Subject: Salt water toy car, 30,000 a year

Hello,

We supply science kits to a large toy manufacturer. For next year they want a construction-kit car that children from 8 build by hand, wet with salt water and watch drive off without a battery. It carries a driver figure. They plan on 30,000 kits a year.

The car must join the building system that these children already own: a 15 mm grid, round grooves 4 mm wide with a 3 mm mouth, mushroom pins to suit, and 4 mm axles. A child must be able to build it and take it apart without tools. Units with wires in them may come ready assembled.

Built up, it has to stand in a display tray of 190 x 120 x 90 mm and weigh no more than 230 g. On a smooth, level floor it should do at least 0.1 m/s. The draft label rates it at 1.2 V and 0.1 W, with 15 minutes of running per wetting. Whatever gets wet must come off for rinsing, and salt water must not quickly ruin the electrical connections. It must not be possible to plug it in the wrong way round.

Children lean on toys. A hand pressing anywhere on the car with 50 N may push it down to the floor, but nothing may splinter or leave a sharp edge. EN 71 applies.

Our customer reopens the price every autumn and expects 3 percent off each time. We need to start at 9 euros a kit ex works, tooling apart, and we have little to spend on tools, so please keep the number of different pieces down.

Please send us a proposal with your open points.

Kind regards,
Purchasing, science kits

The designer's answer:

**What a wet piece of paper can drive**

I begin with power, because there is so little of it. At the full 230 g the car weighs 2.26 N. I allow 3.5 percent for rolling and bearing friction, so the wheels must push with 0.08 N. On 50 mm tyres that is 2.0 mN m at the axle.

A small brushed motor of the 300 size, sold as 3 V and 3,500 rpm, idles at about 1,260 rpm on 1.2 V. It stalls at about 0.86 mN m on the 140 mA that I expect from the cell at most. Driving the axle directly, it would not start the car. It needs a reduction.

A spur train of 20 to 1 would waste less, but it needs at least two stages, with another axle and more gears to tool. One worm on a 20 tooth gear does it in a single mesh, so the price decides for the worm. With module 1.5 the lead is 4.71 mm, and the lead angle is about 8 degrees where the teeth meet. At a friction of 0.2 the efficiency is tan 8 / tan (8 + 12), or 39 percent. Stalled, the axle gets 0.86 x 20 x 0.39 = 6.7 mN m, more than three times the need. At 230 g the motor runs at about 890 rpm, which gives 0.12 m/s.

The loss has one use: the worm holds the car when the motor stands. It also means that a child who pushes the car forces the gear. So the gear sits on a collet that grips the smooth axle and can slip.

**Getting the worm down to the gear**

The motor housing is 30 mm across and sits on the deck, 7.5 mm above the rear axle. Laid flat, its axis would be 22.5 mm from the axle. The gear's tip radius is 16.5 mm and the worm's 6.2 mm, so they would overlap by only 0.2 mm. Two 15 degree wedges under the housing tip the worm down behind it. The centres then stand 20.3 mm apart, and the teeth engage by 2.4 mm.

At stall the tooth force is 6.7 / 15 = 0.45 N, so the motor's own bushes can carry the worm. An acetal spindle brings the 2 mm shaft up to 4 mm, and a collet nut clamps the worm on it.

A hand on the motor could push the long block down the grooves of the blocks beside it, and the worm into the gear. A lug on each side of the housing therefore stands a few hundredths of a millimetre above a tail fin's foot and bears there first.

**A frame from few tools**

The rear is a fork 60 mm wide outside, with the gear between its arms. For the front I could run two parallel beams to a second cross block, or let the beams lean in and meet. Leaning in closes the frame into a triangle, and the same 15 degree wedge makes the corners. One tool then serves six wedges. The beams are set inward by 0.54 mm in a groove, so that the front bearing blocks stand side by side. The wheelbase comes out at 119.8 mm.

The same thinking runs through the kit. One cube is used ten times, both cell halves are the same piece, and one arm serves left and right.

At 30,000 kits a year I mould the plastic pieces. Blocks are PA6, which is tough enough for pins that are slid in and out. Pins are 0.1 mm over their grooves. With bands of +0.045 and -0.03 mm they still grip by 0.04 mm at the loose end. Grooves get hardly any draft where they grip, so they are drawn along their length or by slides. The long groove under each fin is parallel over its middle 34 mm and grips all three keys; only its ends are drafted.

**Axles that bend first**

The axles are unfilled acetal, 4 mm thick, because a stiff, brittle one could splinter. With 50 N midway between the rear wheels, each takes 25 N at 14.7 mm from its bearing block: 25 x 14.7 / 6.28 = 59 MPa, just under yield. With the hand over one tail fin, the nearer wheel takes 38 N, which would be 88 MPa, so there the axle yields. At the front the lever is 29.7 mm. There the nose panel has 3.5 mm to the floor, and the axle sags that far at about 14 N a wheel (3 x 2,700 x 12.6 x 3.5 / 29.7³). That is about 64 MPa, right at yield.

The rims push onto the slit axle ends, and a lip snaps 0.3 mm a side behind the axle's head. PA6 swells in room air and acetal hardly does, so I leave 0.7 mm on each side between rim and rear bearing block. The tyres are TPE, stretched over the rims.

**A wing that is the cell**

The cell needs air on its carbon side, a way out for hydrogen, and a quick trip to the sink. Under the floor it would be shut in and hard to reach. I put it on top as a rear wing, with two windows in each face. It hangs on one pin, and a rest on the housing spares that pin.

Magnesium and carbon plates of 51 x 20 x 0.5 mm lie on either side of 0.4 mm absorbent paper. At 50 mA that is 4.9 mA per square centimetre. The halves are acetal, whose latch arms can be opened again and again. Bow springs of phosphor bronze, thickly nickelled against the brine, press on the plates. Each lead is soldered and lacquered on the outer, dry face, then laced through the half to take the pull.

Both leads hang in loops and end in a keyed two-pole plug, so it cannot be plugged in the wrong way round. The two plates do fit in each other's places; swapped, they make the car run backwards, so the instructions show the grey magnesium on the red lead's side and the black carbon on the black lead's. There is no switch or board: unplugging the cell stops the car.

**Building and rinsing**

The motor comes ready. The spindle is pressed on while the bare motor's thrust plate rests on an anvil. Motor and socket are then fitted and wired, and the cover is welded on. The cell halves come with contacts, leads and plug.

The child builds from the long block outward: fork, motor, cockpit, beams, nose. Then follow the gear's hub and the axles, the fins and panels, the wheels, the driver, and last the cell. Afterwards the cell is slid off, unplugged, opened by its thumb tabs and rinsed.

**Check against the order**

- Tray: met. Length 25 + 119.8 + 25 = 170 mm, width over tyres 108 mm, height to the hair about 77 mm.
- Mass: estimated at 185 g; to be weighed.
- Speed: to be tested. By calculation it is 0.13 m/s at 185 g, but the worm's friction is uncertain.
- 1.2 V and 0.1 W: to be tested. Running takes 1.2 V x 50 mA = 0.06 W, if the cell holds its voltage at that current. A blocked motor draws up to 0.17 W.
- 15 minutes per wetting: to be tested. The paper holds under 0.5 ml, and drying sets the time.
- No battery, keyed plug: met.
- Rinsing: met for the cell, which comes off whole. Brine that drips through its lower windows lands on the car and must be wiped off. That misses the order, so the cell needs a drip tray that comes off with it and still lets air in; it costs one more piece and tool, and its room above the gear has to be worked out.
- Building without tools: no joint needs one, but the force on the tightest joints is to be tested with children.
- Connections in salt water: to be tested.
- Building system: met in its sizes, with a 15 mm grid, 4 mm grooves with a 3 mm mouth, and 4 mm axles. How our 4.1 mm pins grip in the children's own blocks is to be tested; I need those blocks' tolerances from you.
- 50 N hand: missed at the wing, to be tested elsewhere. Either axle may keep a bend; please say whether you accept that, or the axles need a stronger material that is just as tough. In the side beams the front wheels push along the wedges' open grooves, where only friction holds, so a joint may creep. Its grip at the loosest fit has to be worked out, and a lock added if that is too weak. A hand on the wing levers the motor back about the long block, which the lugs cannot stop, and may force the worm into the gear. The housing therefore needs a stop further back that lands on the fins' feet before the worm bottoms in the gear; its place and strength have to be worked out for 50 N on the wing's rear edge. The model below still lacks this stop and the cell's drip tray, and I will not release it without both.
- EN 71: to be tested.
- 30,000 a year: the processes suit it.
- 9 euros, and 3 percent a year: not costed. Shared pieces, the single worm stage and the missing switch serve it, but about 40 different moulded pieces still need tooling, which is a lot for a small tool budget. Before release I must cost the kit and its tools, and I need your limit for the tools. If they exceed it, pieces must be merged, beginning with the driver's ten.

Two more trade-offs are mine. The nose is low and will catch on rugs. The anode is used up in time, so spares must be on sale.

design.py (build123d, millimetres) builds the pieces and their assembly, and ends with product, the parts list, where each made piece names the folder of its shop programs. Its other words: bodies: what moves as one, the first standing still; joins: how the copies of a body hold; joints: a tree, each at 0 in the pose drawn; stops: copies that meet at the end of a range; couples: gears, screws, belts and cables; rolls: how it runs on the floor; cables: drawn only; order: each copy with the way it comes from, and how far; show: about six seconds of the product at work; along: threaded on before the wire is fixed; yearly: how many are made in a year; spec: the ratings, loads, sizes and flows of such a product; drives: what moves each axis; tolerances: datums, sizes and fits that matter, by piece. Part 1 of 3:

FILE: design.py
"""Salt water racer: a buggy of slotted building blocks, driven by a magnesium cell through a worm."""

from functools import cache
from math import acos, atan, cos, degrees, hypot, isclose, pi, radians, sin, tan

from build123d import *


LOW = (Align.CENTER, Align.CENTER, Align.MIN)
HIGH = (Align.CENTER, Align.CENTER, Align.MAX)
DRAFT = 0.6  # on deep faces along a mould's pull; grooves that grip go without
FIT_LOOSE, FIT_TIGHT = 0.03, 0.045  # how far every pin, rail, groove, jaw and axle may be off, toward a looser and a tighter fit
GRIP = 0.1  # interference of a pin between a groove's lips, and of an axle in a collet's jaws: 0.04 to 0.19 at the limits
LIGHT_GRIP = 0.08  # of long rails, the handlebar and the driver's pegs: 0.02 to 0.17
POST_GRIP = 0.05  # on each side of the hip's posts, which are wedged between the spine tube and the torso
LEAD_IN = 0.3

GRID = 15
HALF = GRID / 2
THIN = 5
GROOVE_D = 4
MOUTH = 3
FLAT_GROOVE = 3.2  # depth of the flat-bottomed groove in thin blocks; it clears the mark of the gate on a pin
PIN_H = 2.8
NECK = 2.9
CORE_L = 12  # a groove's core, from the middle of the block out
BLOCK_WALL = 1.2
CUBE_POCKET = 9.8
BEARING_BORE = 4.2
BEARING_POCKET = 4.2
SOCKET, SOCKET_L = 3.2, 8  # square seat of an end pin in the long block
SOCKET_CORE, CORNER_CORE, CORNER_PITCH = 2.2, 2.8, 9.2  # core the long block between its sockets and in its corners
WEDGE_ANGLE = 15
WEDGE_R = 22.5  # from the line where a wedge's faces meet to their middles
KEY_SLIT = 1.2
GIRDER_L, GIRDER_WALL, GIRDER_FLANGE = 30, 2, 13.5
EYE_D, EYE_SLOT_L, EYE_SLOT_W = 4.2, 7, 2

# Wheels and axles
TYRE_D, TYRE_W = 50, 19
TYRE_WALL, SIDEWALL, TYRE_BLEND = 3, 1.3, 2.5  # the hollow is less than half as wide again as a bead, which is stretched over its core
TREAD_COUNT, TREAD_W, TREAD_CROWN = 24, 16.8, 0.5
TREAD_OFFSET, TREAD_SWING, TREAD_GROOVE, TREAD_DEPTH = 3.4, 0.9, 0.9, 0.8
NOTCH_W, NOTCH_DEPTH = 1.6, 1.3  # the notches run out on the shoulder of the carcass
RIM_D, RIM_W, RIM_BORE, RIM_WEB, RIM_WALL = 30, 17.5, 25.4, 1.2, 1.2
BEAD_Z, BEAD_W, BEAD_H = 5.2, 2, 2.8  # each bead lies in a seat between a ridge and a flange
FLANGE_H, FLANGE_T = 0.8, 0.8  # the flange stands in a groove of the tyre, under the lip of its sidewall
BEAD_STRETCH = 0.6  # the beads are moulded this much under their seats
RIM_BOSS_D, RIM_BOSS_H = 7, 2.8
RIM_LIP_D, RIM_LIP_L = 3.4, 1.1  # snaps behind the axle's head
AXLE_D, AXLE_L, BAR_L = 4, 98, 40
AXLE_SLIT, AXLE_SLIT_L = 1, 8  # the two prongs give 0.3 each, at 2 % of strain
AXLE_NECK_D, AXLE_NECK_L, AXLE_HEAD_L, AXLE_RAMP = 3.3, 1.2, 1.45, 0.35  # the ramp holds a wheel with about 20 N, and lets a hand pull it off
SLEEVE_D, SLEEVE_BORE, SLEEVE_L = 8, 4.3, 14.8
END_PLAY = 0.7  # on each side, as moulded; the polyamide of fork and rims swells in room air, and takes up about half of it

# Hubs: a slit collet that a winged nut closes on the axle
HUB_D, HUB_FLANGE = 24.4, 1.8
HUB_THREAD, HUB_PITCH, HUB_THREAD_L = 10, 1, 3.1
HUB_THREAD_DEPTH, THREAD_PLAY = 0.55, 0.04  # a round thread as deep as a metric one, with flanks of 30 degrees
NUT_STAND = 40  # how a tight nut's wings stand to its collet's slit
NUT_H, NUT_BOSS = 8.3, (14.5, 12.5)
NUT_CONE, NUT_CONE_L = (8.6, 7.4), 2
NUT_TAKE_UP = 0.5  # travel left to a nut once its cone touches the jaws
NUT_MOUTH = NUT_H - NUT_CONE_L - HUB_THREAD_L  # from a nut's face to the start of its stem's thread
WING_R, WING_T = 11, 1.8
COLLET_SLIT, COLLET_SLIT_L, JAW_L = 1, 8, 3
DISC_D, DISC_T, DISC_RIBS = 11, 2.5, 16  # locking discs on the handlebar
DISC_SLIT = 1  # lets a disc spring open, so that it slides on with about 10 N

# Worm drive, 20 to 1
MODULE, TEETH, PRESSURE_ANGLE = 1.5, 20, 20
GEAR_W, GEAR_WEB, GEAR_BORE = 5, 2.5, 21
HUB_GAP = GEAR_WEB + NUT_TAKE_UP  # between the flanges: the nut is tight on its cone, and never on the gear
GEAR_PLAY = 0.2  # on the collet's ring, lugs and flange, which swell in damp air
DEDENDUM = 1.15
GEAR_LUG = 3  # keys the gear to its collet
BACKLASH = 0.2
LEAD = pi * MODULE
WORM_D, WORM_ROOT, WORM_L = 12.4, 6.8, 15.5
WORM_CREST = 1.1
WORM_NOTCH_W, WORM_NOTCH_L = 1.6, 2  # in the underside of its free end
WORM_THREAD, WORM_PITCH, WORM_THREAD_L = 8, 1, 8
WORM_THREAD_DEPTH = 0.25  # its nut is stripped off the mould's core; seven turns hold about 1 kN, and fingertips on its ribs give 0.1 kN
WORM_CONE, WORM_CONE_L = (6.6, 5.8), 3
WORM_NUT_D, WORM_NUT_RIBS = 11, 12
WORM_END = -39  # along the motor's axis, from the middle of the wedges
WORM_PHASE = 145  # where the thread stands
SPINDLE_L, SPINDLE_SEAT = 21, 6  # 4 mm sleeve, pressed on the motor's shaft to the floor of its bore
SPINDLE_BORE = 1.95

# Motor of the 300 size, and its housing
MOTOR_D, MOTOR_L, MOTOR_CAP, MOTOR_TABS = 24.4, 12.3, 2.5, 2.5
SHAFT_D, SHAFT_L = 2, 8
MOTOR_BOSS_D, MOTOR_BOSS_H = 6, 1.2
MOTOR_HOLE_R, TERMINAL_R, MOTOR_TURN = 8.5, 8, -35
SCREW_D, SCREW_PITCH, SCREW_L, SCREW_HOLE, SCREW_HEAD_D, SCREW_HEAD_H = 2, 0.4, 4, 2.2, 4, 1.6  # ISO 7045 M2 x 4
HOUSING_D, HOUSING_WALL, HOUSING_RIB, HOUSING_DRAFT = 30, 1.6, 1.3, 1
HOUSING_BORE = HOUSING_D - 2 * HOUSING_WALL + 0.2  # at its mouth
COVER_T, COVER_EDGE = 1.2, 0.8
COVER_SPIGOT, COVER_PLAY = 1.8, 0.1
HOUSING_BACK, HOUSING_FRONT = -HALF, 13
HOUSING_MOUTH = HOUSING_FRONT - COVER_T
MOTOR_FACE = HOUSING_BACK + HOUSING_WALL
LUG_L, LUG_H = 4, 6  # a lug at each side stands over a fin's foot, and bears the middle of the car when a hand presses on it
LEAD_D, LEAD_HOLE_D, LEAD_HOLE_Y = 0.7, 1, 12.6

# JST PH plug and socket, two poles, in a pocket on the housing's back
POLE_PITCH, POLE_PIN, POLE_TAIL, POLE_GRIP = 2, 0.5, 3.4, 0.06
SOCKET_SIZE, SOCKET_FLOOR = (5.9, 4.5, 6), 1.2
PLUG_SIZE, PLUG_HEAD, PLUG_KEY = (4.9, 3.5), (5.8, 4.5, 2), 2.4
POCKET_L, POCKET_Y, POCKET_WALL, POCKET_PLAY = 10, 11.5, 1.2, 0.05
REST_L, REST_PLAY = 5, 0.05  # the cell lies on a rest over the pocket, which spares its pin
POCKET_MOUTH = HOUSING_BACK - POCKET_L

# Salt water cell
CELL_L, CELL_W, CELL_T, CELL_CORNER = 60, 30, 5, 2.5
CELL_RIM, CELL_GAP, CELL_EDGE = 2, 0.1, 0.4
CELL_SEAM_Y, SEAM = -19.6, 0.2
CELL_WALLS = [(-15, -13, -23.9, 13.6), (13, 15, 13.8, 23.6), (9, 15, -30, -24.1), (-15, -9, 23.8, 30)]  # x0, x1, y0, y1
WINDOW_L, WINDOW_W, WINDOW_Y = 20, 16.5, 13.4
ELECTRODE_L, ELECTRODE_W, ELECTRODE_T = 51, 20, 0.5
PAPER_L, PAPER_W, PAPER_T = 54, 22.5, 0.4
GUIDE_LEG, GUIDE_T, GUIDE_H, GUIDE_PLAY = 4, 1.2, 2.3, 0.2  # two angled guides in each half take the whole stack by its corners
GUIDE_SLOPE = (0.6, 0.8)  # their lead-in: across, up
STACK_PLAY = 0.05  # on each side; the contacts press the stack together
STACK = PAPER_T / 2 + ELECTRODE_T + STACK_PLAY  # from the cell's middle plane to a half's inner face
LATCH_ZONE, LATCH_BAY, LATCH_ROOT, LATCH_ARM_T = 9, 3.1, 1.3, 0.8  # a sprung arm along each end
LATCH_SLOT = 1.1  # runs out at the corner, so that the arm can bend without yielding
LATCH_X, LATCH_W, LATCH_POST_T = 7.5, 2.6, 1.1
BARB, BARB_RAMP = 0.5, 0.5  # height, and rise of the ramp that holds and lets go
TAB_X, TAB_W, TAB_L, TAB_T = 5.2, 5.4, 4, 1.5
LACE_X, LACE_PITCH, LACE_L, LACE_W = -11.7, 4.8, 3, 1.4
CONTACT_T, CONTACT_W, CONTACT_BASE, CONTACT_ARM = 0.2, 3, 5.3, 7.5
CONTACT_X, CONTACT_RECESS, CONTACT_FREE = -12.8, 0.6, 3  # its tail, its pocket, degrees of preload on each arm
TAIL_L, TAIL_W = 4.9, 4.6  # the tail shuts the first lace hole from inside, so that its lead is soldered on the dry face
STAKE_X, STAKE_D, STAKE_HOLE, STAKE_HEAD_D, STAKE_HEAD_H = -9.5, 1.1, 1.2, 2.4, 0.35  # a stud, staked hot over the tail
CONTACT_RADIUS, CONTACT_CORNER, SHEET_CORNER = 2, 0.3, 1
CONTACT_L, CONTACT_BOW = CONTACT_BASE + 2 * CONTACT_ARM, CONTACT_RECESS + STACK_PLAY - CONTACT_T
CONTACT_BEND = degrees(atan(CONTACT_BOW / CONTACT_ARM))
CONTACT_SIDE = [(0, TAIL_W / 2), (TAIL_L, TAIL_W / 2), (TAIL_L, CONTACT_W / 2), (CONTACT_L, CONTACT_W / 2)]
CONTACT_OUTLINE = [*[(x, -y) for x, y in CONTACT_SIDE], *CONTACT_SIDE[::-1]]
GUIDE_X, GUIDE_Y = ELECTRODE_W / 2 + GUIDE_PLAY + GUIDE_T, ELECTRODE_L / 2 + GUIDE_PLAY + GUIDE_T  # a guide's outer corner
PAPER_X, PAPER_Y, PAPER_CORNER = GUIDE_X - GUIDE_LEG - 2 * GUIDE_PLAY, GUIDE_Y - GUIDE_LEG - 2 * GUIDE_PLAY, 0.5  # the paper is notched round the guides
PAPER_QUARTER = [(PAPER_W / 2, PAPER_Y), (ELECTRODE_W / 2, PAPER_Y), (ELECTRODE_W / 2, ELECTRODE_L / 2), (PAPER_X, ELECTRODE_L / 2), (PAPER_X, PAPER_L / 2)]
PAPER_OUTLINE = [(a * x, b * y) for a, b in ((1, 1), (-1, 1), (-1, -1), (1, -1)) for x, y in PAPER_QUARTER[::a * b]]

# Body panels
PANEL_L, PANEL_H, PANEL_WALL = 45, 21.5, 1.6
PANEL_FACE = 2.5  # from the block that it sits on to its outer face
PANEL_KNEE, PANEL_LEAN, PANEL_BEND = 12, 44, 8
PANEL_WING, PANEL_WING_IN, PANEL_TIP_H, PANEL_BLEND = 7.5, 7, 18, 6
PANEL_RAIL_L, PANEL_GROOVE_L = 10, 9
FIN_L, FIN_WALL, FIN_SLOPE = 45, 1.8, 40
FIN_SPARE_GROOVE = 2.9  # depth of the unused groove on top of its foot
FIN_LINE = [(7.5, 3.5), (4.8, 10), (1, 29.5), (-4.5, 30.7)]  # outer face: out from the middle of the foot, up

# Driver; heights from his soles
DRIVER_X = 47.5
HIP_Z, WAIST_Z, SHOULDER_Z, NECK_Z, CROWN_Z = 7.5, 12.5, 20.5, 24.5, 37
LEG_R, FOOT_L, FOOT_H = 3.5, 5, 3
HIP_WEB, HIP_PLATE, HIP_POSTS = 2, 1.3, 4
PEG_D, PEG_L = 3, 2.8
PEG_SLIT, PEG_LAND, PEG_RELIEF = 0.5, 1, 0.05  # slit pegs turn lightly whatever the moulding's scatter
SPINE_D, SPINE_BORE, SPINE_L, SPINE_COLLAR = 5, 2.4, 18, 3.4
SPINE_SLIT, SPINE_SLIT_L = 0.7, 4.5  # springs the ring that the head turns on
TORSO = [(0, 4.7, 6.7), (5, 4.5, 6.5), (9, 4.1, 6.1), (11, 3.7, 5), (12, 3.4, 3.8)]  # height, half depth, half width
TORSO_ROOM = [(0, 3.5, 5.5), (4, 3.45, 5.45), (6, 3.3, 3.3), (9, 3, 3.1)]
SHOULDER_Y = 6
HIP_RANGE, SHOULDER_RANGE = [-4, 24], [-68, 8]  # forward and down count as positive
ARM_D, ARM_BEND, ARM_OUT, ARM_L, ARM_DROOP = 4.5, 3, 3.8, 7.4, 5
WRIST_D, WRIST_L = 2.6, 3.6
HAND_D, HAND_BORE, HAND_MOUTH, HAND_W, HAND_REACH = 6.2, 3.6, 2.8, 3.6, 3.4
FACE = [(0, 0.8, 4.2, 4.2), (1.5, 0.7, 5.8, 5.8), (4, 0.3, 6.9, 6.9), (8, 0, 7.4, 7.4)]  # height, forward, half depth, half width
HEAD_TOP_R, HEAD_WALL = 6.8, 1.2
STUD_D, STUD_H, CONNECTOR_D, CONNECTOR_T = 4.8, 2.2, 8, 1.2
STUD_SLIT, STUD_SLIT_L = 1, 3.2  # head and hair grip a stud by four prongs, on a land at its root
HAIR_ROOM = 7.55  # radius of the hollow for the head
HAIR_R, HAIR_MIDDLE, HAIR_BOTTOM = 9.4, -2.8, -7.5  # heights over the crown of the head
HAIRLINE = [(-4, -11), (2, -5), (6, -2.5), (13, -1)]  # edge of the face, seen from the side
LOCK_D, LOCK_BEND = 4.2, 4
LOCKS = [  # bearing from the nose, elevation, sweep from upright, curl, height over the cap
    (5, 30, 70, 15, 1.4), (45, 22, 30, 10, 1.2), (-42, 24, -30, -20, 1.5), (78, 8, 15, 0, 1), (-72, 8, -15, 15, 1),
    (105, 0, -10, 0, 0.9), (-100, 2, 10, 20, 0.9), (135, 24, 35, 0, 2.2), (-125, 4, -8, 15, 0.9), (160, 0, -12, -10, 0.9),
    (-150, 2, 8, 15, 0.9), (-175, 4, 0, 10, 0.9), (-85, 38, -65, -25, 1.3), (-130, 40, 15, 25, 1), (-170, 42, 35, 25, 1),
    (100, 52, 60, 0, 2), (40, 58, 80, 20, 1.1), (-25, 56, 75, -20, 1.3), (170, 72, 60, 25, 0.9),
]

# Where things lie: x forward from the rear axle, y to the left
AXLE_Z = TYRE_D / 2
DECK_Z = AXLE_Z + HALF
FORK_Y = GRID + HALF
CROSS_X = 2 * GRID  # the long block
COCKPIT_X = CROSS_X + GRID + THIN  # the block that the driver stands on
BAR_X, BAR_Z = COCKPIT_X + GRID, DECK_Z + GRID - GROOVE_D / 2
TURN = radians(WEDGE_ANGLE)
WEDGE_RUN, WEDGE_SHIFT = WEDGE_R * sin(TURN), WEDGE_R * (1 - cos(TURN))
BEAM_X, BEAM_Y = CROSS_X + GRID + HALF + WEDGE_RUN, FORK_Y - WEDGE_SHIFT  # where a side beam begins to lean in
BEAM_L = THIN + GRID + GIRDER_L
BEAM_SET = (BEAM_Y - BEAM_L * sin(TURN) - WEDGE_SHIFT - HALF) / cos(TURN)  # slid inward in the thin block's groove, so that the beams meet
WHEELBASE = BEAM_X + BEAM_L * cos(TURN) - BEAM_SET * sin(TURN) + WEDGE_RUN + HALF
NOSE_X = WHEELBASE + HALF + 2 * THIN
RIM_NOSE = 14  # from the middle of a rim to the end of its collet
WHEEL_Y = 2 * GRID + END_PLAY + RIM_NOSE
MOTOR_AXIS = Vector(cos(TURN), 0, sin(TURN))
MOTOR_UP = Vector(-sin(TURN), 0, cos(TURN))
DRIVE = Plane(Vector(CROSS_X - WEDGE_SHIFT, 0, DECK_Z + WEDGE_RUN) + MOTOR_UP * HOUSING_D / 2, x_dir=(0, 1, 0), z_dir=MOTOR_AXIS)
LUG_Y = (DECK_Z + HALF - GRID * tan(radians(DRAFT)) + REST_PLAY + NECK / 2 - DRIVE.origin.Z) / cos(TURN)  # middle of a lug's round underside
MESH = DRIVE.to_local_coords(Vector(0, 0, AXLE_Z))  # Y: centre distance; Z: where the gear meets the worm
GEAR_PHASE = ((WORM_END + LEAD * (270 + WORM_PHASE) / 360 - MESH.Z) / LEAD % 1) * 360 / TEETH - WEDGE_ANGLE
CELL = Plane(DRIVE.from_local_coords((0, HOUSING_D / 2 + HALF / 2, -HALF - CELL_W / 2)), x_dir=MOTOR_AXIS, z_dir=MOTOR_UP)


# ---------------------------------------------------------------- groove and pin

@cache
def groove_section(flat=False, depth=FLAT_GROOVE):
    """A groove in a face at x = 0 that looks toward +x."""
    with BuildSketch() as section:
        with Locations((-GROOVE_D / 2, 0)):
            Circle(GROOVE_D / 2)
        Rectangle(MOUTH, MOUTH)
        if flat:
            Rectangle(2 * depth, 2 * GROOVE_D, mode=Mode.INTERSECT)
    return section.sketch


@cache
def pin_section(grip, root=0.4):
    """A pin or rail on a face at x = 0 that looks toward +x."""
    with BuildSketch() as section:
        with Locations((GROOVE_D / 2, 0)):
            Circle((GROOVE_D + grip) / 2)
        with Locations(((PIN_H + 0.3) / 2, 0)):
            Rectangle(PIN_H - 0.3, 2 * GROOVE_D, mode=Mode.INTERSECT)
        with Locations((-root, 0)):
            Rectangle(root + GROOVE_D / 2, NECK, align=(Align.MIN, Align.CENTER))
    return section.sketch


@cache
def pin():
    """The square mushroom pin, along +x."""
    with BuildPart() as head:
        for plane, mode in ((Plane.XY, Mode.ADD), (Plane.XZ, Mode.INTERSECT)):
            with BuildSketch(plane):
                add(pin_section(GRIP))
            extrude(amount=GROOVE_D, both=True, mode=mode)
    return head.part


@cache
def groove(flat=False, length=GRID):
    """The room of a groove along z, right through a block."""
    with BuildPart() as room:
        extrude(groove_section(flat), amount=length / 2, both=True)
    return room.part


def groove_core(at, face, way, length=CORE_L, flat=False, draft=0):
    """The room of a groove that runs from the point at toward way, in a face that looks toward face."""
    with BuildPart() as core:
        with BuildSketch(Plane(at, x_dir=face, z_dir=way)):
            add(groove_section(flat))
        extrude(amount=length, taper=-draft)
    return core.part


def long_groove(grip, half, flat=False):
    """The room of a long groove along z: parallel to grip from its middle each way, and drafted from there to its ends."""
    with BuildPart() as room:
        add(groove(flat, 2 * grip))
        for way in SIDES:
            add(groove_core((0, 0, way * grip), (1, 0, 0), (0, 0, way), half - grip, flat, DRAFT))
    return room.part


# ---------------------------------------------------------------- building blocks

def cube_top_core(way):
    return groove_core((0, 0, HALF), (0, 0, 1), (way, 0, 0))


def cube_blind_core():
    """Ends where a pin stands in the middle of the face."""
    return groove_core((-HALF, 0, GROOVE_D / 2 + 0.1), (-1, 0, 0), (0, 0, -1))


def cube_pockets():
    rib, out, lobe = BLOCK_WALL / 2, HALF - BLOCK_WALL, GROOVE_D / 2 + BLOCK_WALL
    bottom = HALF - GROOVE_D - BLOCK_WALL
    with BuildPart() as pockets:
        with BuildSketch(Plane.XY.offset(-HALF)):
            round_groove = [(lobe, out), (lobe, bottom + 1.5), (lobe - 1.5, bottom), (rib, bottom)]
            Polygon((rib, rib), (out, rib), (out, out), *round_groove, align=None)
            Polygon(*[(-x, y) for x, y in [(rib, rib), *round_groove[::-1], (out, out), *[p[::-1] for p in round_groove]]], align=None)
            mirror(about=Plane.XZ)
        extrude(amount=CUBE_POCKET, dir=(0, 0, 1), taper=DRAFT)
        with BuildSketch(Plane.XY.offset(CUBE_POCKET - HALF)):
            with GridLocations(out + lobe, out + lobe, 2, 2):
                Rectangle(out - lobe - 0.4, out - lobe - 0.4)
        extrude(amount=GRID - CUBE_POCKET - BLOCK_WALL, taper=DRAFT)
    return pockets.part


def make_block_15():
    with BuildPart() as block:
        with BuildSketch():
            Rectangle(GRID, GRID)
        extrude(amount=HALF, both=True, taper=DRAFT)
        with PolarLocations(HALF, 2, start_angle=90):
            add(groove(), mode=Mode.SUBTRACT)
        add([cube_top_core(1), cube_top_core(-1), cube_blind_core(), cube_pockets()], mode=Mode.SUBTRACT)
        with Locations((HALF, 0, 0)):
            add(pin())
    return block.part


def make_block_30():
    with BuildPart() as block:
        with BuildSketch():
            Rectangle(GRID, GRID)
        extrude(amount=GRID, both=True, taper=DRAFT)
        with PolarLocations(HALF, 4):
            add(long_groove(HALF, GRID), mode=Mode.SUBTRACT)
        with BuildSketch(Plane.XY.offset(GRID), Plane.YX.offset(GRID)):
            Rectangle(SOCKET, SOCKET, rotation=45)
        extrude(amount=-SOCKET_L - 0.5, taper=DRAFT, mode=Mode.SUBTRACT)
        add(drafted_bore(SOCKET_CORE, GRID - SOCKET_L + 1), mode=Mode.SUBTRACT)
        with GridLocations(CORNER_PITCH, CORNER_PITCH, 2, 2):
            add(drafted_bore(CORNER_CORE, GRID), mode=Mode.SUBTRACT)
    return block.part


def make_end_pin():
    """Pressed into each end of the long block."""
    with BuildPart() as end_pin:
        with BuildSketch(Plane.ZY):
            Rectangle(SOCKET + LIGHT_GRIP, SOCKET + LIGHT_GRIP, rotation=45)
        extrude(amount=SOCKET_L, taper=DRAFT)
        chamfer(end_pin.faces().sort_by(Axis.X)[0].edges(), LEAD_IN)
        add(pin() & Solid.make_box(PIN_H, GRID, GRID, Plane((0, -HALF, -HALF))))
    return end_pin.part


def make_block_5():
    with BuildPart() as block:
        with BuildSketch():
            Rectangle(THIN, GRID)
        extrude(amount=HALF, both=True, taper=DRAFT)
        with PolarLocations(THIN / 2, 1, start_angle=180):
            add(groove(flat=True), mode=Mode.SUBTRACT)
        with Locations((THIN / 2, 0, 0)):
            add(pin())
    return block.part


def make_block_75():
    with BuildPart() as block:
        with BuildSketch():
            Rectangle(GRID, HALF)
        extrude(amount=HALF, both=True, taper=DRAFT)
        with PolarLocations(HALF, 2):
            add(groove(), mode=Mode.SUBTRACT)
        with PolarLocations(HALF / 2, 2, start_angle=90):
            add(groove(flat=True), mode=Mode.SUBTRACT)
    return block.part


def make_wedge():
    """The pin's face lies on x = 0, the thin side toward +y."""
    def on_groove_face(r):
        return -r * sin(TURN), WEDGE_R - r * cos(TURN)

    with BuildPart() as wedge:
        with BuildSketch():
            Polygon((0, -HALF), (0, HALF), on_groove_face(WEDGE_R - HALF), on_groove_face(WEDGE_R + HALF), align=None)
        extrude(amount=HALF, both=True, taper=DRAFT)
        with Locations(Location(on_groove_face(WEDGE_R), 180 - WEDGE_ANGLE)):
            add(groove(), mode=Mode.SUBTRACT)
        add(pin())
    return wedge.part


def bearing_cores(way):
    """The rooms of the two lengthwise grooves, on the side toward way."""
    return [groove_core((0, side * HALF, 0), (0, side, 0), (way, 0, 0)) for side in (1, -1)]


def make_bearing_block():
    with BuildPart() as block:
        with BuildSketch():
            Rectangle(GRID, GRID)
        extrude(amount=HALF, both=True, taper=DRAFT)
        with BuildSketch(Plane.XY.offset(HALF), Plane.YX.offset(HALF)):
            Rectangle(GRID - 2 * BLOCK_WALL, GRID - 2 * BLOCK_WALL)
            Rectangle(GRID, BLOCK_WALL, mode=Mode.SUBTRACT)
            Rectangle(BLOCK_WALL, GRID, mode=Mode.SUBTRACT)
            Circle(BEARING_BORE / 2 + BLOCK_WALL + 0.2, mode=Mode.SUBTRACT)
        extrude(amount=-BEARING_POCKET, taper=DRAFT, mode=Mode.SUBTRACT)
        with BuildSketch(Plane.XY.offset(HALF - BEARING_POCKET), Plane.XY.offset(BEARING_POCKET - HALF)):  # cored behind the pins
            with GridLocations(2 * THIN, 3, 2, 2):
                Rectangle(2.2, 1.5)
        extrude(amount=HALF - BEARING_POCKET - BLOCK_WALL / 2, both=True, mode=Mode.SUBTRACT)
        add(drafted_bore(BEARING_BORE, HALF), mode=Mode.SUBTRACT)
        for core in (*bearing_cores(1), *bearing_cores(-1)):
            add(core, mode=Mode.SUBTRACT)
        with PolarLocations(HALF, 2):
            add(pin())
    return block.part


def drafted_bore(d, half):
    """A bore along z that is narrowest in its middle, with a lead-in at each end."""
    r = d / 2 + half * tan(radians(DRAFT))
    side = [(r, half - LEAD_IN), (r + LEAD_IN, half), (0, half)]
    return turned([(d / 2, 0), *side, *mirrored(side)])


def turned(points):
    """A solid about z from (radius, height) corners; a third number rounds that corner."""
    with BuildPart() as body:
        with BuildSketch(Plane.XZ) as section:
            Polygon(*[point[:2] for point in points], align=None)
            for r, z, *blend in points:
                if blend:
                    fillet(section.vertices().sort_by_distance((r, z, 0))[0], *blend)
        revolve(axis=Axis.Z)
    return body.part


def make_spring_key():
    """A slit rail that fills a groove and gives it a pin."""
    with BuildPart() as key:
        with BuildSketch():
            add(pin_section(LIGHT_GRIP, root=0), rotation=180)
            with Locations((-PIN_H, 0)):
                Rectangle(2 * PIN_H - 2.4, KEY_SLIT, mode=Mode.SUBTRACT)
        extrude(amount=HALF - 0.1, both=True)
        chamfer(key.edges().filter_by(GeomType.CIRCLE), LEAD_IN)
        add(pin())
    return key.part


def upright_core(way):
    return groove_core((-THIN / 2, 0, 0), (-1, 0, 0), (0, way, 0), GRID + 4, flat=True, draft=DRAFT)


def make_upright():
    with BuildPart() as plate:
        with BuildSketch():
            Rectangle(THIN, 2 * GRID)
        extrude(amount=HALF, both=True, taper=DRAFT)
        add([upright_core(1), upright_core(-1)], mode=Mode.SUBTRACT)
        with Locations((THIN / 2, -HALF, 0)):
            add(pin())
    return plate.part


def make_nose_plate():
    """Two grooves toward +x take the bearing blocks' pins, and a third lies in the middle of the other side."""
    with BuildPart() as plate:
        with BuildSketch():
            Rectangle(THIN, 2 * GRID)
        extrude(amount=HALF, both=True, taper=DRAFT)
        with Locations(Location((THIN / 2, HALF)), Location((THIN / 2, -HALF)), Location((-THIN / 2, 0), 180)):
            add(groove(flat=True), mode=Mode.SUBTRACT)
    return plate.part


def girder_eyes(plane, length):
    with BuildPart() as eyes:
        with BuildSketch(plane):
            with GridLocations(GRID - 2, 0, 2, 1):
                Circle(EYE_D / 2)
                Rectangle(EYE_SLOT_L, EYE_SLOT_W)
        extrude(amount=length)
    return eyes.part


def girder_room():
    """The open corner between the two flanges and the end plates."""
    with BuildPart() as room:
        with BuildSketch(Plane.XY.offset(HALF - GIRDER_WALL)):
            with Locations((THIN - 0.6 - GIRDER_L / 2, GIRDER_WALL + 0.2 - HALF)):
                Rectangle(GIRDER_L - THIN - GIRDER_WALL + 0.4, GRID + 2, align=Align.MIN)
        extrude(amount=-GRID, taper=-DRAFT)
    return room.part


def girder_side_eyes(length=4):
    return girder_eyes(Plane((1, GIRDER_WALL + 0.5 - HALF, 0), x_dir=(1, 0, 0), z_dir=(0, -1, 0)), length)


def make_girder():
    """An angle girder with flanges toward +z and -y, a pin at one end and a groove at the other."""
    with BuildPart() as girder:
        with BuildSketch():
            with Locations((0, (GIRDER_FLANGE - GRID) / 2)):
                Rectangle(GIRDER_L, GIRDER_FLANGE)
        outline = girder.pending_faces[0]
        extrude(amount=HALF, taper=DRAFT)
        extrude(outline, amount=HALF - GIRDER_FLANGE, taper=DRAFT)
        with PolarLocations(GIRDER_L / 2, 1, start_angle=180):
            add(groove(flat=True), mode=Mode.SUBTRACT)
        add([girder_room(), girder_eyes(Plane((1, 0, HALF - GIRDER_WALL)), GIRDER_WALL), girder_side_eyes()], mode=Mode.SUBTRACT)
        with Locations((GIRDER_L / 2, 0, 0)):
            add(pin())
    return girder.part


# ---------------------------------------------------------------- wheels, axles and hubs

def tread_cutter():
    """One pitch of a zigzag groove with its notch in the shoulder, on the +x side of the tyre."""
    floor = TYRE_D / 2 - TREAD_DEPTH
    step = floor * tan(pi / TREAD_COUNT) + 0.25
    crest, trough, half = TREAD_OFFSET + TREAD_SWING, TREAD_OFFSET - TREAD_SWING, TREAD_GROOVE / 2
    with BuildPart() as cutter:
        with BuildSketch(Plane.YZ.offset(floor - 0.1)):
            Polygon((-step, trough - half), (0, crest - half), (step, trough - half), (step, trough + half), (0, crest + half), (-step, trough + half), align=None)
        extrude(amount=2 * TREAD_DEPTH)
        with BuildSketch(Plane.XZ):
            Polygon((floor - 0.2, crest), (TYRE_D / 2 + 1, crest), (TYRE_D / 2 + 1, TYRE_W / 2), (TYRE_D / 2 - NOTCH_DEPTH + 0.1, TYRE_W / 2), align=None)
        extrude(amount=NOTCH_W / 2, both=True)
    return cutter.part


def tyre_room():
    """The hollow, the bore of both beads, and the grooves for the rim's flanges behind the lips of the sidewalls."""
    seat, hollow, inner = RIM_D / 2, TYRE_D / 2 - TYRE_WALL, TYRE_W / 2 - SIDEWALL
    bore, flange, crest = seat - BEAD_STRETCH / 2, BEAD_Z + BEAD_W, seat + FLANGE_H
    side = [(hollow, inner - 0.2, TYRE_BLEND), (seat + BEAD_H, inner), (crest, BEAD_Z), (bore, BEAD_Z), (bore, flange), (crest + 0.15, flange),
            (crest + 0.05, flange + FLANGE_T - 0.15), (seat + 0.3, flange + FLANGE_T + 0.05), (seat - 0.1, TYRE_W / 2), (0, TYRE_W / 2)]
    return turned([*side, *mirrored(side)])


def mirrored(side):
    """The corners of a section's other half, beyond z = 0, in the same sense of rotation."""
    return [(r, -z, *blend) for r, z, *blend in side[::-1]]


def make_tyre():
    r, w, bore = TYRE_D / 2, TYRE_W / 2, RIM_D / 2 - BEAD_STRETCH
    edge, shoulder, tread = r - TREAD_CROWN, r - NOTCH_DEPTH, TREAD_W / 2
    with BuildPart() as tyre:
        with BuildSketch(Plane.XZ):
            with BuildLine():
                ThreePointArc((edge, 0.6 - tread), (r, 0), (edge, tread - 0.6))
                for side in (1, -1):
                    ThreePointArc((edge, side * (tread - 0.6)), (edge - 0.3, side * (tread - 0.2)), (shoulder, side * tread))
                    ThreePointArc((shoulder, side * tread), (shoulder - 0.15, side * (w - 0.6)), (shoulder - 0.5, side * (w - 0.35)))
                    ThreePointArc((shoulder - 0.5, side * (w - 0.35)), ((r + bore) / 2, side * w), (bore + 1.6, side * (w - 0.4)))
                    Line((bore + 1.6, side * (w - 0.4)), (bore, side * (w - 1)))
                Line((bore, 1 - w), (bore, w - 1))
            make_face()
        revolve(axis=Axis.Z)
        add(tyre_room(), mode=Mode.SUBTRACT)
        with PolarLocations(0, TREAD_COUNT):
            add(tread_cutter(), mode=Mode.SUBTRACT)
        with PolarLocations(0, TREAD_COUNT, start_angle=180 / TREAD_COUNT):
            add(tread_cutter().mirror(Plane.XY), mode=Mode.SUBTRACT)
    return tyre.part


def round_thread(d, pitch, depth, low, high):
    """A right-hand thread between two heights: an off-centre circle, twisted once a pitch. At z = 0 its crest points to +x."""
    with BuildSketch(Plane.XY.offset(low)) as section:
        with PolarLocations(depth / 2, 1, start_angle=360 * low / pitch):
            Circle((d - depth) / 2)
    return Solid.extrude_linear_with_rotation(section.sketch.face(), (0, 0, low), (0, 0, high - low), 360 * (high - low) / pitch)


def collet_stem(nose):
    """From z = 0 down to the nose: a neck, a thread, and the cone that the nut closes."""
    r, seat, shoulder = HUB_THREAD / 2, nose + NUT_H, nose + NUT_CONE_L
    with BuildPart() as stem:
        add(turned([(0, 0), (r + 0.2, 0), (r + 0.05, seat - NUT_MOUTH), (0, seat - NUT_MOUTH)]))
        with Locations(Location((0, 0, seat), (0, 0, NUT_STAND))):
            add(round_thread(HUB_THREAD, HUB_PITCH, HUB_THREAD_DEPTH, shoulder - seat, -NUT_MOUTH))
        add(turned([(0, shoulder), (NUT_CONE[0] / 2, shoulder), (NUT_CONE[1] / 2, nose), (0, nose)]))
    return stem.part


def collet_bore(top, nose):
    """The bore of a collet whose nose points down; its jaws are a little closer than the axle."""
    r, jaws, clear = (AXLE_D - GRIP) / 2, nose + JAW_L, AXLE_D / 2 + 0.03
    wide = clear + (top - jaws) * tan(radians(DRAFT))
    return turned([(0, nose), (r + LEAD_IN, nose), (r, nose + LEAD_IN), (r, jaws), (clear, jaws + LEAD_IN), (wide, top), (0, top)])


def rim_bore():
    """Jaws at the nose, a close bore in the boss, and the lip that the axle's head snaps through."""
    r, jaws, lip = (AXLE_D - GRIP) / 2, JAW_L - RIM_NOSE, RIM_BOSS_H - RIM_LIP_L
    clear, funnel = AXLE_D / 2 + 0.03, lip - 2 * LEAD_IN
    wide = clear + (funnel - jaws) * tan(radians(DRAFT))
    return turned([(0, -RIM_NOSE), (r + LEAD_IN, -RIM_NOSE), (r, LEAD_IN - RIM_NOSE), (r, jaws), (wide, jaws + 2 * LEAD_IN), (clear, funnel),
                   (RIM_LIP_D / 2, lip), (RIM_LIP_D / 2, RIM_BOSS_H), (0, RIM_BOSS_H)])


def collet_slit(nose):
    """Lets the jaws close."""
    with BuildPart() as slit:
        with BuildSketch(Plane.XY.offset(nose + COLLET_SLIT_L)):
            Rectangle(HUB_THREAD + 1, COLLET_SLIT)
        extrude(amount=-COLLET_SLIT_L, taper=-DRAFT)
    return slit.part


def collet_room(top, nose):
    with BuildPart() as room:
        add([collet_bore(top, nose), collet_slit(nose)])
    return room.part


def make_rim():
    """Its outer side looks toward +z."""
    r, w, bore, web = RIM_D / 2, RIM_W / 2, RIM_BORE / 2, RIM_WEB / 2
    flange, slope = BEAD_Z + BEAD_W, tan(radians(2 * DRAFT))
    barrel = [(bore + RIM_WALL - 0.2, BEAD_Z - FLANGE_T - 0.3), (r + FLANGE_H - 0.2, BEAD_Z - FLANGE_T), (r + FLANGE_H - 0.2, BEAD_Z - 0.1), (r, BEAD_Z), (r, flange),
              (r + FLANGE_H, flange + 0.1), (r + FLANGE_H, flange + FLANGE_T - 0.2), (r, flange + FLANGE_T), (r, w - LEAD_IN), (r - LEAD_IN, w)]
    with BuildPart() as rim:
        add(turned([*barrel, (r - 0.7, w), (bore - 0.2, w - 1.1, 1), (bore - 0.2 - w * slope, web, 1.2), (RIM_BOSS_D / 2 + 0.3, web, 1),
                    (RIM_BOSS_D / 2, RIM_BOSS_H, 0.4), (0, RIM_BOSS_H), (0, -web), (bore - w * slope, -web, 0.8), (bore - 0.1, 0.6 - BEAD_Z, 1),
                    (r - RIM_WALL - 0.1, -0.5 - BEAD_Z, 1), (r - RIM_WALL, -w, 0.4), *mirrored(barrel)]))
        add(collet_stem(-RIM_NOSE))
        add([rim_bore(), collet_slit(-RIM_NOSE)], mode=Mode.SUBTRACT)
    return rim.part


def make_flat_collet():
    """Its flange ends at z = 0; a ring centres the gear, and two lugs take its torque."""
    ring = (GEAR_BORE - GEAR_PLAY) / 2
    with BuildPart() as collet:
        Cylinder(HUB_D / 2, HUB_FLANGE, align=LOW)
        with BuildSketch():
            Circle(ring)
            Rectangle(GEAR_LUG - GEAR_PLAY, GEAR_BORE + 2)
            Circle(ring - 1.5, mode=Mode.SUBTRACT)
        extrude(amount=0.1 - GEAR_WEB)
        add(collet_stem(-HUB_GAP - NUT_H))
        add(collet_room(HUB_FLANGE, -HUB_GAP - NUT_H), mode=Mode.SUBTRACT)
    return collet.part


def make_hub_nut():
    """Its face lies on z = 0; the boss and the wings point to -z."""
    mouth, shoulder = NUT_MOUTH + NUT_TAKE_UP, NUT_CONE_L - NUT_H - NUT_TAKE_UP
    cone = NUT_CONE[0] - (NUT_CONE[0] - NUT_CONE[1]) * NUT_TAKE_UP / NUT_CONE_L
    with BuildPart() as nut:
        add(turned([(0, 0), (HUB_D / 2, 0), (HUB_D / 2, -HUB_FLANGE, 0.5), (NUT_BOSS[0] / 2, -HUB_FLANGE, 1.5), (NUT_BOSS[1] / 2, -NUT_H, 0.4), (0, -NUT_H)]))
        with BuildSketch(Plane.XY.offset(-HUB_FLANGE)):
            SlotOverall(2 * WING_R, WING_T)
        extrude(amount=HUB_FLANGE + 0.5 - NUT_H, taper=2 * DRAFT)
        add(round_thread(HUB_THREAD + 2 * THREAD_PLAY, HUB_PITCH, HUB_THREAD_DEPTH, shoulder, -mouth), mode=Mode.SUBTRACT)
        Cone(HUB_THREAD / 2 + 0.2, HUB_THREAD / 2 + 0.4, mouth, align=HIGH, mode=Mode.SUBTRACT)
        add(turned([(0, shoulder), (cone / 2, shoulder), (NUT_CONE[1] / 2, -NUT_H), (0, -NUT_H)]), mode=Mode.SUBTRACT)
    return nut.part


def slit_axle(length, d=AXLE_D):
    """A 4 mm axle along y. Each end is slit, and has a neck and an oval head; the head is no wider than the axle, so that it passes the bearings."""
    r, neck, end = d / 2, AXLE_NECK_D / 2, length / 2
    head = end - AXLE_HEAD_L
    side = [(r, head - AXLE_NECK_L - 3 * LEAD_IN), (neck, head - AXLE_NECK_L), (neck, head), (r, head + AXLE_RAMP), (r, end - 3 * LEAD_IN), (neck - 0.2, end), (0, end)]
    with BuildPart() as axle:
        add(turned([*side, *mirrored(side)]), rotation=(90, 0, 0))
        with BuildSketch(*[Plane((0, way * head, 0), x_dir=(1, 0, 0), z_dir=(0, way, 0)) for way in SIDES]):
            Circle(d)
            SlotOverall(d + 0.1, AXLE_NECK_D, mode=Mode.SUBTRACT)
        extrude(amount=AXLE_HEAD_L, mode=Mode.SUBTRACT)
        with Locations((0, end, 0), (0, -end, 0)):
            Box(AXLE_SLIT, 2 * AXLE_SLIT_L, 2 * AXLE_D, mode=Mode.SUBTRACT)
    return axle


def make_axle():
    return slit_axle(AXLE_L).part


def make_handlebar():
    return slit_axle(BAR_L, AXLE_D + LIGHT_GRIP).part


def make_sleeve():
    with BuildPart() as sleeve:
        with BuildSketch():
            Circle(SLEEVE_D / 2)
        extrude(amount=SLEEVE_L / 2, both=True, taper=DRAFT)
        add(drafted_bore(SLEEVE_BORE, SLEEVE_L / 2), mode=Mode.SUBTRACT)
    return sleeve.part


def ribbed_section(d, count):
    with BuildSketch() as section:
        Circle(d / 2)
        with PolarLocations(d / 2, count, start_angle=180 / count):
            Circle(0.6, mode=Mode.SUBTRACT)
    return section.sketch


def make_locking_disc():
    with BuildPart() as disc:
        extrude(ribbed_section(DISC_D, DISC_RIBS), amount=DISC_T / 2, both=True)
        Hole(AXLE_D / 2)
        chamfer([e for e in disc.edges().filter_by(GeomType.CIRCLE) if e.is_closed], LEAD_IN)
        with PolarLocations(DISC_D / 2, 1, start_angle=270 + 180 / DISC_RIBS):
            Box(DISC_D, DISC_SLIT, DISC_T, mode=Mode.SUBTRACT)
    return disc.part


# ---------------------------------------------------------------- drive

def tooth_section():
    """An involute tooth along +x."""
    pitch = MODULE * TEETH / 2
    base, tip, root = pitch * cos(radians(PRESSURE_ANGLE)), pitch + MODULE, pitch - DEDENDUM * MODULE

    def involute(r):
        return tan(acos(base / r)) - acos(base / r)

    def flank(r, side):
        angle = (LEAD / 2 - BACKLASH) / (2 * pitch) + involute(pitch) - involute(max(r, base))
        return r * cos(angle), side * r * sin(angle)

    with BuildSketch() as tooth:
        with BuildLine():
            for side in (1, -1):
                Spline([flank(base + (tip - base) * k / 4, side) for k in range(5)])
                Line(flank(root - 0.3, side), flank(base, side))
            Line(flank(root - 0.3, 1), flank(root - 0.3, -1))
            ThreePointArc(flank(tip, 1), (tip, 0), flank(tip, -1))
        make_face()
    return tooth.sketch


def make_gear():
    with BuildPart() as gear:
        with BuildSketch():
            Circle(MODULE * (TEETH / 2 - DEDENDUM))
            with PolarLocations(0, TEETH):
                add(tooth_section())
            Circle(GEAR_BORE / 2, mode=Mode.SUBTRACT)
            Rectangle(GEAR_LUG, GEAR_BORE + 2 + GEAR_PLAY, mode=Mode.SUBTRACT)
        extrude(amount=GEAR_W / 2, both=True)
        with BuildSketch(Plane.XY.offset(GEAR_WEB / 2), Plane.YX.offset(GEAR_WEB / 2)):
            Circle((HUB_D + GEAR_PLAY) / 2)
        extrude(amount=GEAR_W, mode=Mode.SUBTRACT)
    return gear.part


def worm_room():
    """The worm's bore, with the slit of its collet at +z."""
    nose = WORM_L + WORM_THREAD_L + WORM_CONE_L
    return collet_room(0, -nose).mirror(Plane.XY)


def worm_notch():
    with BuildPart() as notch:
        with PolarLocations(WORM_ROOT / 2, 1, start_angle=270 + WORM_PHASE):
            Box(AXLE_D, WORM_NOTCH_W, 2 * WORM_NOTCH_L)
    return notch.part


def make_worm():
    """One right-hand start; its free end lies on z = 0."""
    top = (LEAD - WORM_CREST) / 2
    slope, over = tan(radians(PRESSURE_ANGLE)), 0.3
    foot = top - (WORM_D - WORM_ROOT) / 2 * slope
    shoulder = WORM_L + WORM_THREAD_L
    with BuildPart() as groove:
        with BuildSketch(Plane.XZ):
            Polygon((WORM_ROOT / 2, -foot), (WORM_D / 2 + over, -top - over * slope), (WORM_D / 2 + over, top + over * slope), (WORM_ROOT / 2, foot), align=None)
        sweep(path=Edge.make_helix(LEAD, LEAD, WORM_ROOT / 2), is_frenet=True)
    with BuildPart() as worm:
        Cylinder(WORM_D / 2, WORM_L, align=LOW, rotation=(0, 0, 45))
        for k in range(-1, 4):
            with Locations((0, 0, k * LEAD)):
                add(groove.part, mode=Mode.SUBTRACT)
        with Locations((0, 0, WORM_L)):
            add(round_thread(WORM_THREAD, WORM_PITCH, WORM_THREAD_DEPTH, 0, WORM_THREAD_L - NUT_TAKE_UP))
        add(turned([(0, shoulder - NUT_TAKE_UP), (WORM_CONE[0] / 2, shoulder - NUT_TAKE_UP), (WORM_CONE[0] / 2, shoulder),
                    (WORM_CONE[1] / 2, shoulder + WORM_CONE_L), (0, shoulder + WORM_CONE_L)]))
        add([worm_room(), worm_notch()], mode=Mode.SUBTRACT)
    return worm.part


def make_collet_nut():
    """Its cone closes the worm's jaws; its open end, z = 0, stays clear of the worm."""
    thread = WORM_THREAD_L - NUT_TAKE_UP
    with BuildPart() as nut:
        extrude(ribbed_section(WORM_NUT_D, WORM_NUT_RIBS), amount=thread + WORM_CONE_L, taper=DRAFT)
        add(round_thread(WORM_THREAD + 2 * THREAD_PLAY, WORM_PITCH, WORM_THREAD_DEPTH, LEAD_IN, thread), mode=Mode.SUBTRACT)
        Cone(WORM_THREAD / 2 + 0.1 + LEAD_IN, WORM_THREAD / 2 + 0.1, LEAD_IN, align=LOW, mode=Mode.SUBTRACT)
        add(turned([(0, thread), (WORM_CONE[0] / 2, thread), (WORM_CONE[1] / 2, thread + WORM_CONE_L), (0, thread + WORM_CONE_L)]), mode=Mode.SUBTRACT)
    return nut.part


def make_spindle():
    """Brings the motor's shaft up to the system's 4 mm; its bore opens at z = 0."""
    r, bore, depth = AXLE_D / 2, SPINDLE_BORE / 2, SPINDLE_SEAT
    with BuildPart() as spindle:
        add(turned([(bore + LEAD_IN, 0), (r, 0), (r, SPINDLE_L - LEAD_IN), (r - LEAD_IN, SPINDLE_L), (0, SPINDLE_L), (0, depth), (bore, depth), (bore, LEAD_IN)]))
    return spindle.part


def make_motor():
    """Brushed motor of the 300 size; its front lies on z = 0 and its shaft points to +z."""
    with BuildPart() as motor:
        Cylinder(MOTOR_D / 2, MOTOR_L - MOTOR_CAP, align=HIGH)
        fillet(motor.faces().sort_by(Axis.Z)[-1].edges(), 0.9)
        with Locations((0, 0, MOTOR_CAP - MOTOR_L)):
            Cylinder(MOTOR_D / 2 - 0.5, MOTOR_CAP, align=HIGH)
        Cylinder(MOTOR_BOSS_D / 2, MOTOR_BOSS_H, align=LOW)
        Cylinder(SHAFT_D / 2 + 0.02, 2 * MOTOR_BOSS_H + 2, mode=Mode.SUBTRACT)
        with Locations((0, 0, -MOTOR_L)):
            Cylinder(MOTOR_BOSS_D / 2, MOTOR_TABS / 2, align=HIGH)
            with PolarLocations(TERMINAL_R, 2):
                Box(0.4, 2.4, MOTOR_TABS, align=HIGH)
        with PolarLocations(MOTOR_HOLE_R, 2):
            Cylinder(SCREW_D / 2, 6, mode=Mode.SUBTRACT)
    return motor.part


def make_motor_shaft():
    with BuildPart() as shaft:
        with Locations((0, 0, SHAFT_L)):
            Cylinder(SHAFT_D / 2, SHAFT_L + MOTOR_BOSS_H + 0.9, align=HIGH)
        chamfer(shaft.edges().group_by(Axis.Z)[-1], 0.2)
    return shaft.part


def make_motor_screw():
    r = SCREW_HEAD_D / 2
    with BuildPart() as screw:
        add(turned([(0, -SCREW_L), (SCREW_D / 2, -SCREW_L), (SCREW_D / 2, 0), (r, 0), (r, 0.7), (0.6 * r, SCREW_HEAD_H), (0, SCREW_HEAD_H)]))
        with BuildSketch(Plane.XY.offset(SCREW_HEAD_H)):
            Rectangle(2, 0.5)
            Rectangle(0.5, 2)
        extrude(amount=-1, mode=Mode.SUBTRACT)
    return screw.part


def housing_room():
    """The motor's room; the leads run between its wall and the can."""
    with BuildPart() as room:
        with BuildSketch(Plane.XY.offset(HOUSING_MOUTH)):
            Circle(HOUSING_BORE / 2)
        extrude(amount=MOTOR_FACE - HOUSING_MOUTH, taper=HOUSING_DRAFT)
    return room.part


def socket_pocket():
    """The socket's seat, and behind its shoulder the room for its soldered tails."""
    width, height, depth = SOCKET_SIZE
    with BuildPart() as pocket:
        with BuildSketch(Plane((0, POCKET_Y, POCKET_MOUTH + depth))):
            Rectangle(width + 2 * POCKET_PLAY, height + 2 * POCKET_PLAY)
        extrude(amount=-depth, taper=-DRAFT)
        with BuildSketch(Plane((0, POCKET_Y, POCKET_MOUTH + depth))):
            Rectangle(width - 1, height - 0.6)
        extrude(amount=POCKET_L - depth, taper=DRAFT)
    return pocket.part

def make_motor_housing():
    """Along the motor's axis; a saddle and a rail above and below take the blocks."""
    r = HOUSING_D / 2
    floor, roof = POCKET_Y - SOCKET_SIZE[1] / 2 - POCKET_WALL - 0.2, r - 0.1
    with BuildPart() as housing:
        with BuildSketch():
            Circle(r - 0.05)
        extrude(amount=HOUSING_MOUTH, taper=HOUSING_DRAFT)
        with BuildSketch():
            Circle(r - 0.05)
        extrude(amount=HOUSING_BACK, taper=HOUSING_DRAFT)
        with BuildSketch():
            Rectangle(GRID, HOUSING_D)
        extrude(amount=HALF, both=True, taper=DRAFT)
        Box(HOUSING_D, HOUSING_D, NECK)
        with BuildSketch(Plane.ZY):
            with PolarLocations(r, 2, start_angle=90):
                add(pin_section(LIGHT_GRIP))
        extrude(amount=r, both=True)
        chamfer(housing.edges().filter_by(GeomType.CIRCLE).filter_by(lambda edge: isclose(abs(edge.center().X), r)), LEAD_IN)
        with BuildSketch(Plane.ZY):
            with Locations((0, LUG_Y + (LUG_H - NECK) / 2)):
                SlotOverall(LUG_H, NECK, rotation=90)
        extrude(amount=r + LUG_L, both=True)
        with BuildSketch(Plane.XY.offset(HOUSING_BACK)):  # the socket's pocket under a roof
            with Locations((0, roof)):
                Rectangle(SOCKET_SIZE[0] + 2 * POCKET_WALL + 0.4, roof - floor, align=(Align.CENTER, Align.MAX))
                Rectangle(GRID - 0.4, POCKET_WALL + 0.2, align=(Align.CENTER, Align.MAX))
        extrude(amount=-POCKET_L, taper=DRAFT)
        with BuildSketch(Plane.XY.offset(POCKET_MOUTH + REST_L)):  # the cell's rest
            with Locations((0, r + (HALF - CELL_T) / 2 - REST_PLAY)):
                Rectangle(GRID - 1, 2, align=(Align.CENTER, Align.MAX))
        extrude(amount=-REST_L, taper=DRAFT)
        add([housing_room(), socket_pocket()], mode=Mode.SUBTRACT)
        with BuildSketch(Plane.XY.offset(MOTOR_FACE)):  # three ribs guide the can
            with PolarLocations(MOTOR_D / 2 + 0.1, 3, start_angle=30):
                Rectangle(HOUSING_WALL, HOUSING_RIB, align=(Align.MIN, Align.CENTER))
        extrude(amount=MOTOR_L, taper=DRAFT)
        with BuildSketch(Plane.XY.offset(MOTOR_FACE)):
            Circle(MOTOR_BOSS_D / 2 + 0.05)
            with PolarLocations(MOTOR_HOLE_R, 2, start_angle=MOTOR_TURN):
                Circle(SCREW_HOLE / 2)
            with Locations((0, LEAD_HOLE_Y)):
                SlotCenterToCenter(POLE_PITCH, LEAD_HOLE_D)
        extrude(amount=-HOUSING_WALL - 0.1, mode=Mode.SUBTRACT)
    return housing.part


def make_motor_cover():
    """Welded ultrasonically on the housing's mouth, z = 0, where a spigot centres it; the ridge that melts is left out."""
    r, spigot = HOUSING_D / 2 - 0.05 - HOUSING_MOUTH * tan(radians(HOUSING_DRAFT)), HOUSING_BORE / 2 - COVER_PLAY
    with BuildPart() as cover:
        add(turned([(0, COVER_T), (r, COVER_T, COVER_EDGE), (r, 0), (spigot, 0), (spigot, LEAD_IN - COVER_SPIGOT), (spigot - LEAD_IN, -COVER_SPIGOT),
                    (spigot - 0.9, -COVER_SPIGOT), (spigot - 1, 0), (0, 0)]))
    return cover.part


def make_socket():
    """JST B2B-PH-K: it stands on z = 0 and opens toward +z; a slot in one wall keys the plug."""
    with BuildPart() as socket:
        Box(*SOCKET_SIZE, align=LOW)
        with BuildSketch(Plane.XY.offset(SOCKET_FLOOR)):
            Rectangle(*PLUG_SIZE)
            Rectangle(PLUG_KEY + 0.2, SOCKET_SIZE[1], align=(Align.CENTER, Align.MAX))
        extrude(amount=SOCKET_SIZE[2], mode=Mode.SUBTRACT)
        with BuildSketch(Plane.XY.offset(-POLE_TAIL)):
            with GridLocations(POLE_PITCH, 0, 2, 1):
                Rectangle(POLE_PIN, POLE_PIN)
        extrude(amount=POLE_TAIL + SOCKET_SIZE[2] - 1)
    return socket.part


def make_plug():
    """JST PHR-2 with its crimped contacts, as it sits in the socket."""
    top = SOCKET_SIZE[2] + PLUG_HEAD[2]
    with BuildPart() as plug:
        with BuildSketch(Plane.XY.offset(SOCKET_FLOOR)):
            Rectangle(*PLUG_SIZE)
            Rectangle(PLUG_KEY, SOCKET_SIZE[1] / 2 - 0.1, align=(Align.CENTER, Align.MAX))
            with GridLocations(POLE_PITCH, 0, 2, 1):
                Rectangle(POLE_PIN - POLE_GRIP, POLE_PIN, mode=Mode.SUBTRACT)
        extrude(amount=SOCKET_SIZE[2] - SOCKET_FLOOR)
        chamfer(plug.faces().sort_by(Axis.Z)[0].outer_wire().edges(), 0.2)
        with Locations((0, 0, top)):
            Box(*PLUG_HEAD, align=HIGH)
            with GridLocations(POLE_PITCH, 0, 2, 1):
                Box(LEAD_HOLE_D + 0.2, LEAD_HOLE_D + 0.6, PLUG_HEAD[2], align=HIGH, mode=Mode.SUBTRACT)
    return plug.part


# ---------------------------------------------------------------- salt water cell

def cell_outline():
    with BuildSketch() as outline:
        RectangleRounded(CELL_W, CELL_L, CELL_CORNER)
    return outline.sketch


def cell_walls(other=False):
    """The stretches of the rim that one half carries; the other half's fill the gaps between them."""
    gap, way = (CELL_GAP, -1) if other else (0, 1)
    with BuildSketch() as walls:
        for x0, x1, y0, y1 in CELL_WALLS:
            with Locations((way * (x0 + x1) / 2, (y0 + y1) / 2)):
                Rectangle(x1 - x0 + 2 * gap, y1 - y0 + 2 * gap)
        Rectangle(CELL_W - 2 * (CELL_RIM + gap), CELL_L - 2 * (CELL_RIM + gap), mode=Mode.SUBTRACT)
        if not other:
            add(cell_outline(), mode=Mode.INTERSECT)
    return walls.sketch


def latch_windows(bottom):
    """The slot that frees each arm, and the opening over each post's barb; the mould forms the barbs through them."""
    hook = LATCH_ARM_T - CELL_L / 2
    with BuildPart() as windows:
        with BuildSketch(Plane.XY.offset(bottom)):
            with PolarLocations(0, 2):
                with Locations((-LATCH_ROOT, hook)):
                    Rectangle(LATCH_ZONE - LATCH_ROOT, LATCH_SLOT, align=(Align.MAX, Align.MIN))
                with Locations((LATCH_X, hook + BARB + CELL_GAP)):
                    Rectangle(LATCH_W + 2 * CELL_GAP, LATCH_ARM_T, align=(Align.CENTER, Align.MAX))
        extrude(amount=CELL_T / 2 - bottom)
    return windows.part


def cell_latch():
    """The sprung arm, the post and the thumb tab of the end at -y. Each arm hooks on a post of the other half."""
    end, under = -CELL_L / 2, CELL_T / 2 - TAB_T
    hook, low = end + LATCH_ARM_T, CELL_GAP - under
    post, rise = hook + BARB + CELL_GAP, CELL_GAP * BARB_RAMP / BARB
    with BuildPart() as latch:
        with BuildSketch(Plane.XY.offset(under)):
            with Locations((-CELL_GAP, end)):
                Rectangle(LATCH_ZONE - 2 * CELL_GAP, LATCH_ARM_T, align=(Align.MAX, Align.MIN))
                Rectangle(LATCH_ROOT - CELL_GAP, LATCH_BAY - 2 * GUIDE_PLAY, align=(Align.MAX, Align.MIN))
            with Locations((LATCH_X, post)):
                Rectangle(LATCH_W, LATCH_POST_T, align=(Align.CENTER, Align.MIN))
        extrude(amount=low - under)
        with BuildSketch(Plane.YZ.offset(-LATCH_X)):
            Polygon((hook, low), (hook + BARB, -BARB_RAMP / 2), (hook, BARB_RAMP / 2), align=None)
        with BuildSketch(Plane.YZ.offset(LATCH_X)):
            Polygon((post, low), (post, rise + BARB_RAMP / 2), (post - BARB, rise - BARB_RAMP / 2), align=None)
        extrude(amount=LATCH_W / 2, both=True)
        with BuildSketch(Plane.XY.offset(under)):
            with Locations((TAB_X, end - TAB_L)):
                RectangleRounded(TAB_W, TAB_L + 2, 1.2, align=(Align.CENTER, Align.MIN))
        extrude(amount=TAB_T)
    return latch.part


def stack_guides(side, gap=0):
    """The angles at two opposite corners of the electrodes: a half's own (side 1), or the other half's (side -1)."""
    with BuildSketch() as guides:
        with Locations(*[(way * side * (GUIDE_X - GUIDE_LEG / 2), way * (GUIDE_Y - GUIDE_LEG / 2)) for way in SIDES]):
            Rectangle(GUIDE_LEG + 2 * gap, GUIDE_LEG + 2 * gap)
        Rectangle(2 * (GUIDE_X - GUIDE_T - gap), 2 * (GUIDE_Y - GUIDE_T - gap), mode=Mode.SUBTRACT)
    return guides.sketch


def cell_guides():
    with BuildPart() as guides:
        with BuildSketch(Plane.XY.offset(STACK)):
            add(stack_guides(1))
        extrude(amount=-GUIDE_H)
        for z, flare in ((STACK - GUIDE_H, GUIDE_SLOPE[0]), (STACK - GUIDE_H + GUIDE_SLOPE[1], 0)):
            with BuildSketch(Plane.XY.offset(z)):
                Rectangle(2 * (GUIDE_X - GUIDE_T + flare), 2 * (GUIDE_Y - GUIDE_T + flare))
        loft(mode=Mode.SUBTRACT)
    return guides.part


def cell_envelope():
    """The closed cell with its two windows and its rounded edges."""
    with BuildPart() as envelope:
        with BuildSketch():
            add(cell_outline())
            with GridLocations(0, 2 * WINDOW_Y, 1, 2):
                RectangleRounded(WINDOW_W, WINDOW_L, CELL_CORNER, mode=Mode.SUBTRACT)
        extrude(amount=CELL_T / 2, both=True)
        fillet(envelope.faces().filter_by(Axis.Z).edges(), CELL_EDGE)
    return envelope.part
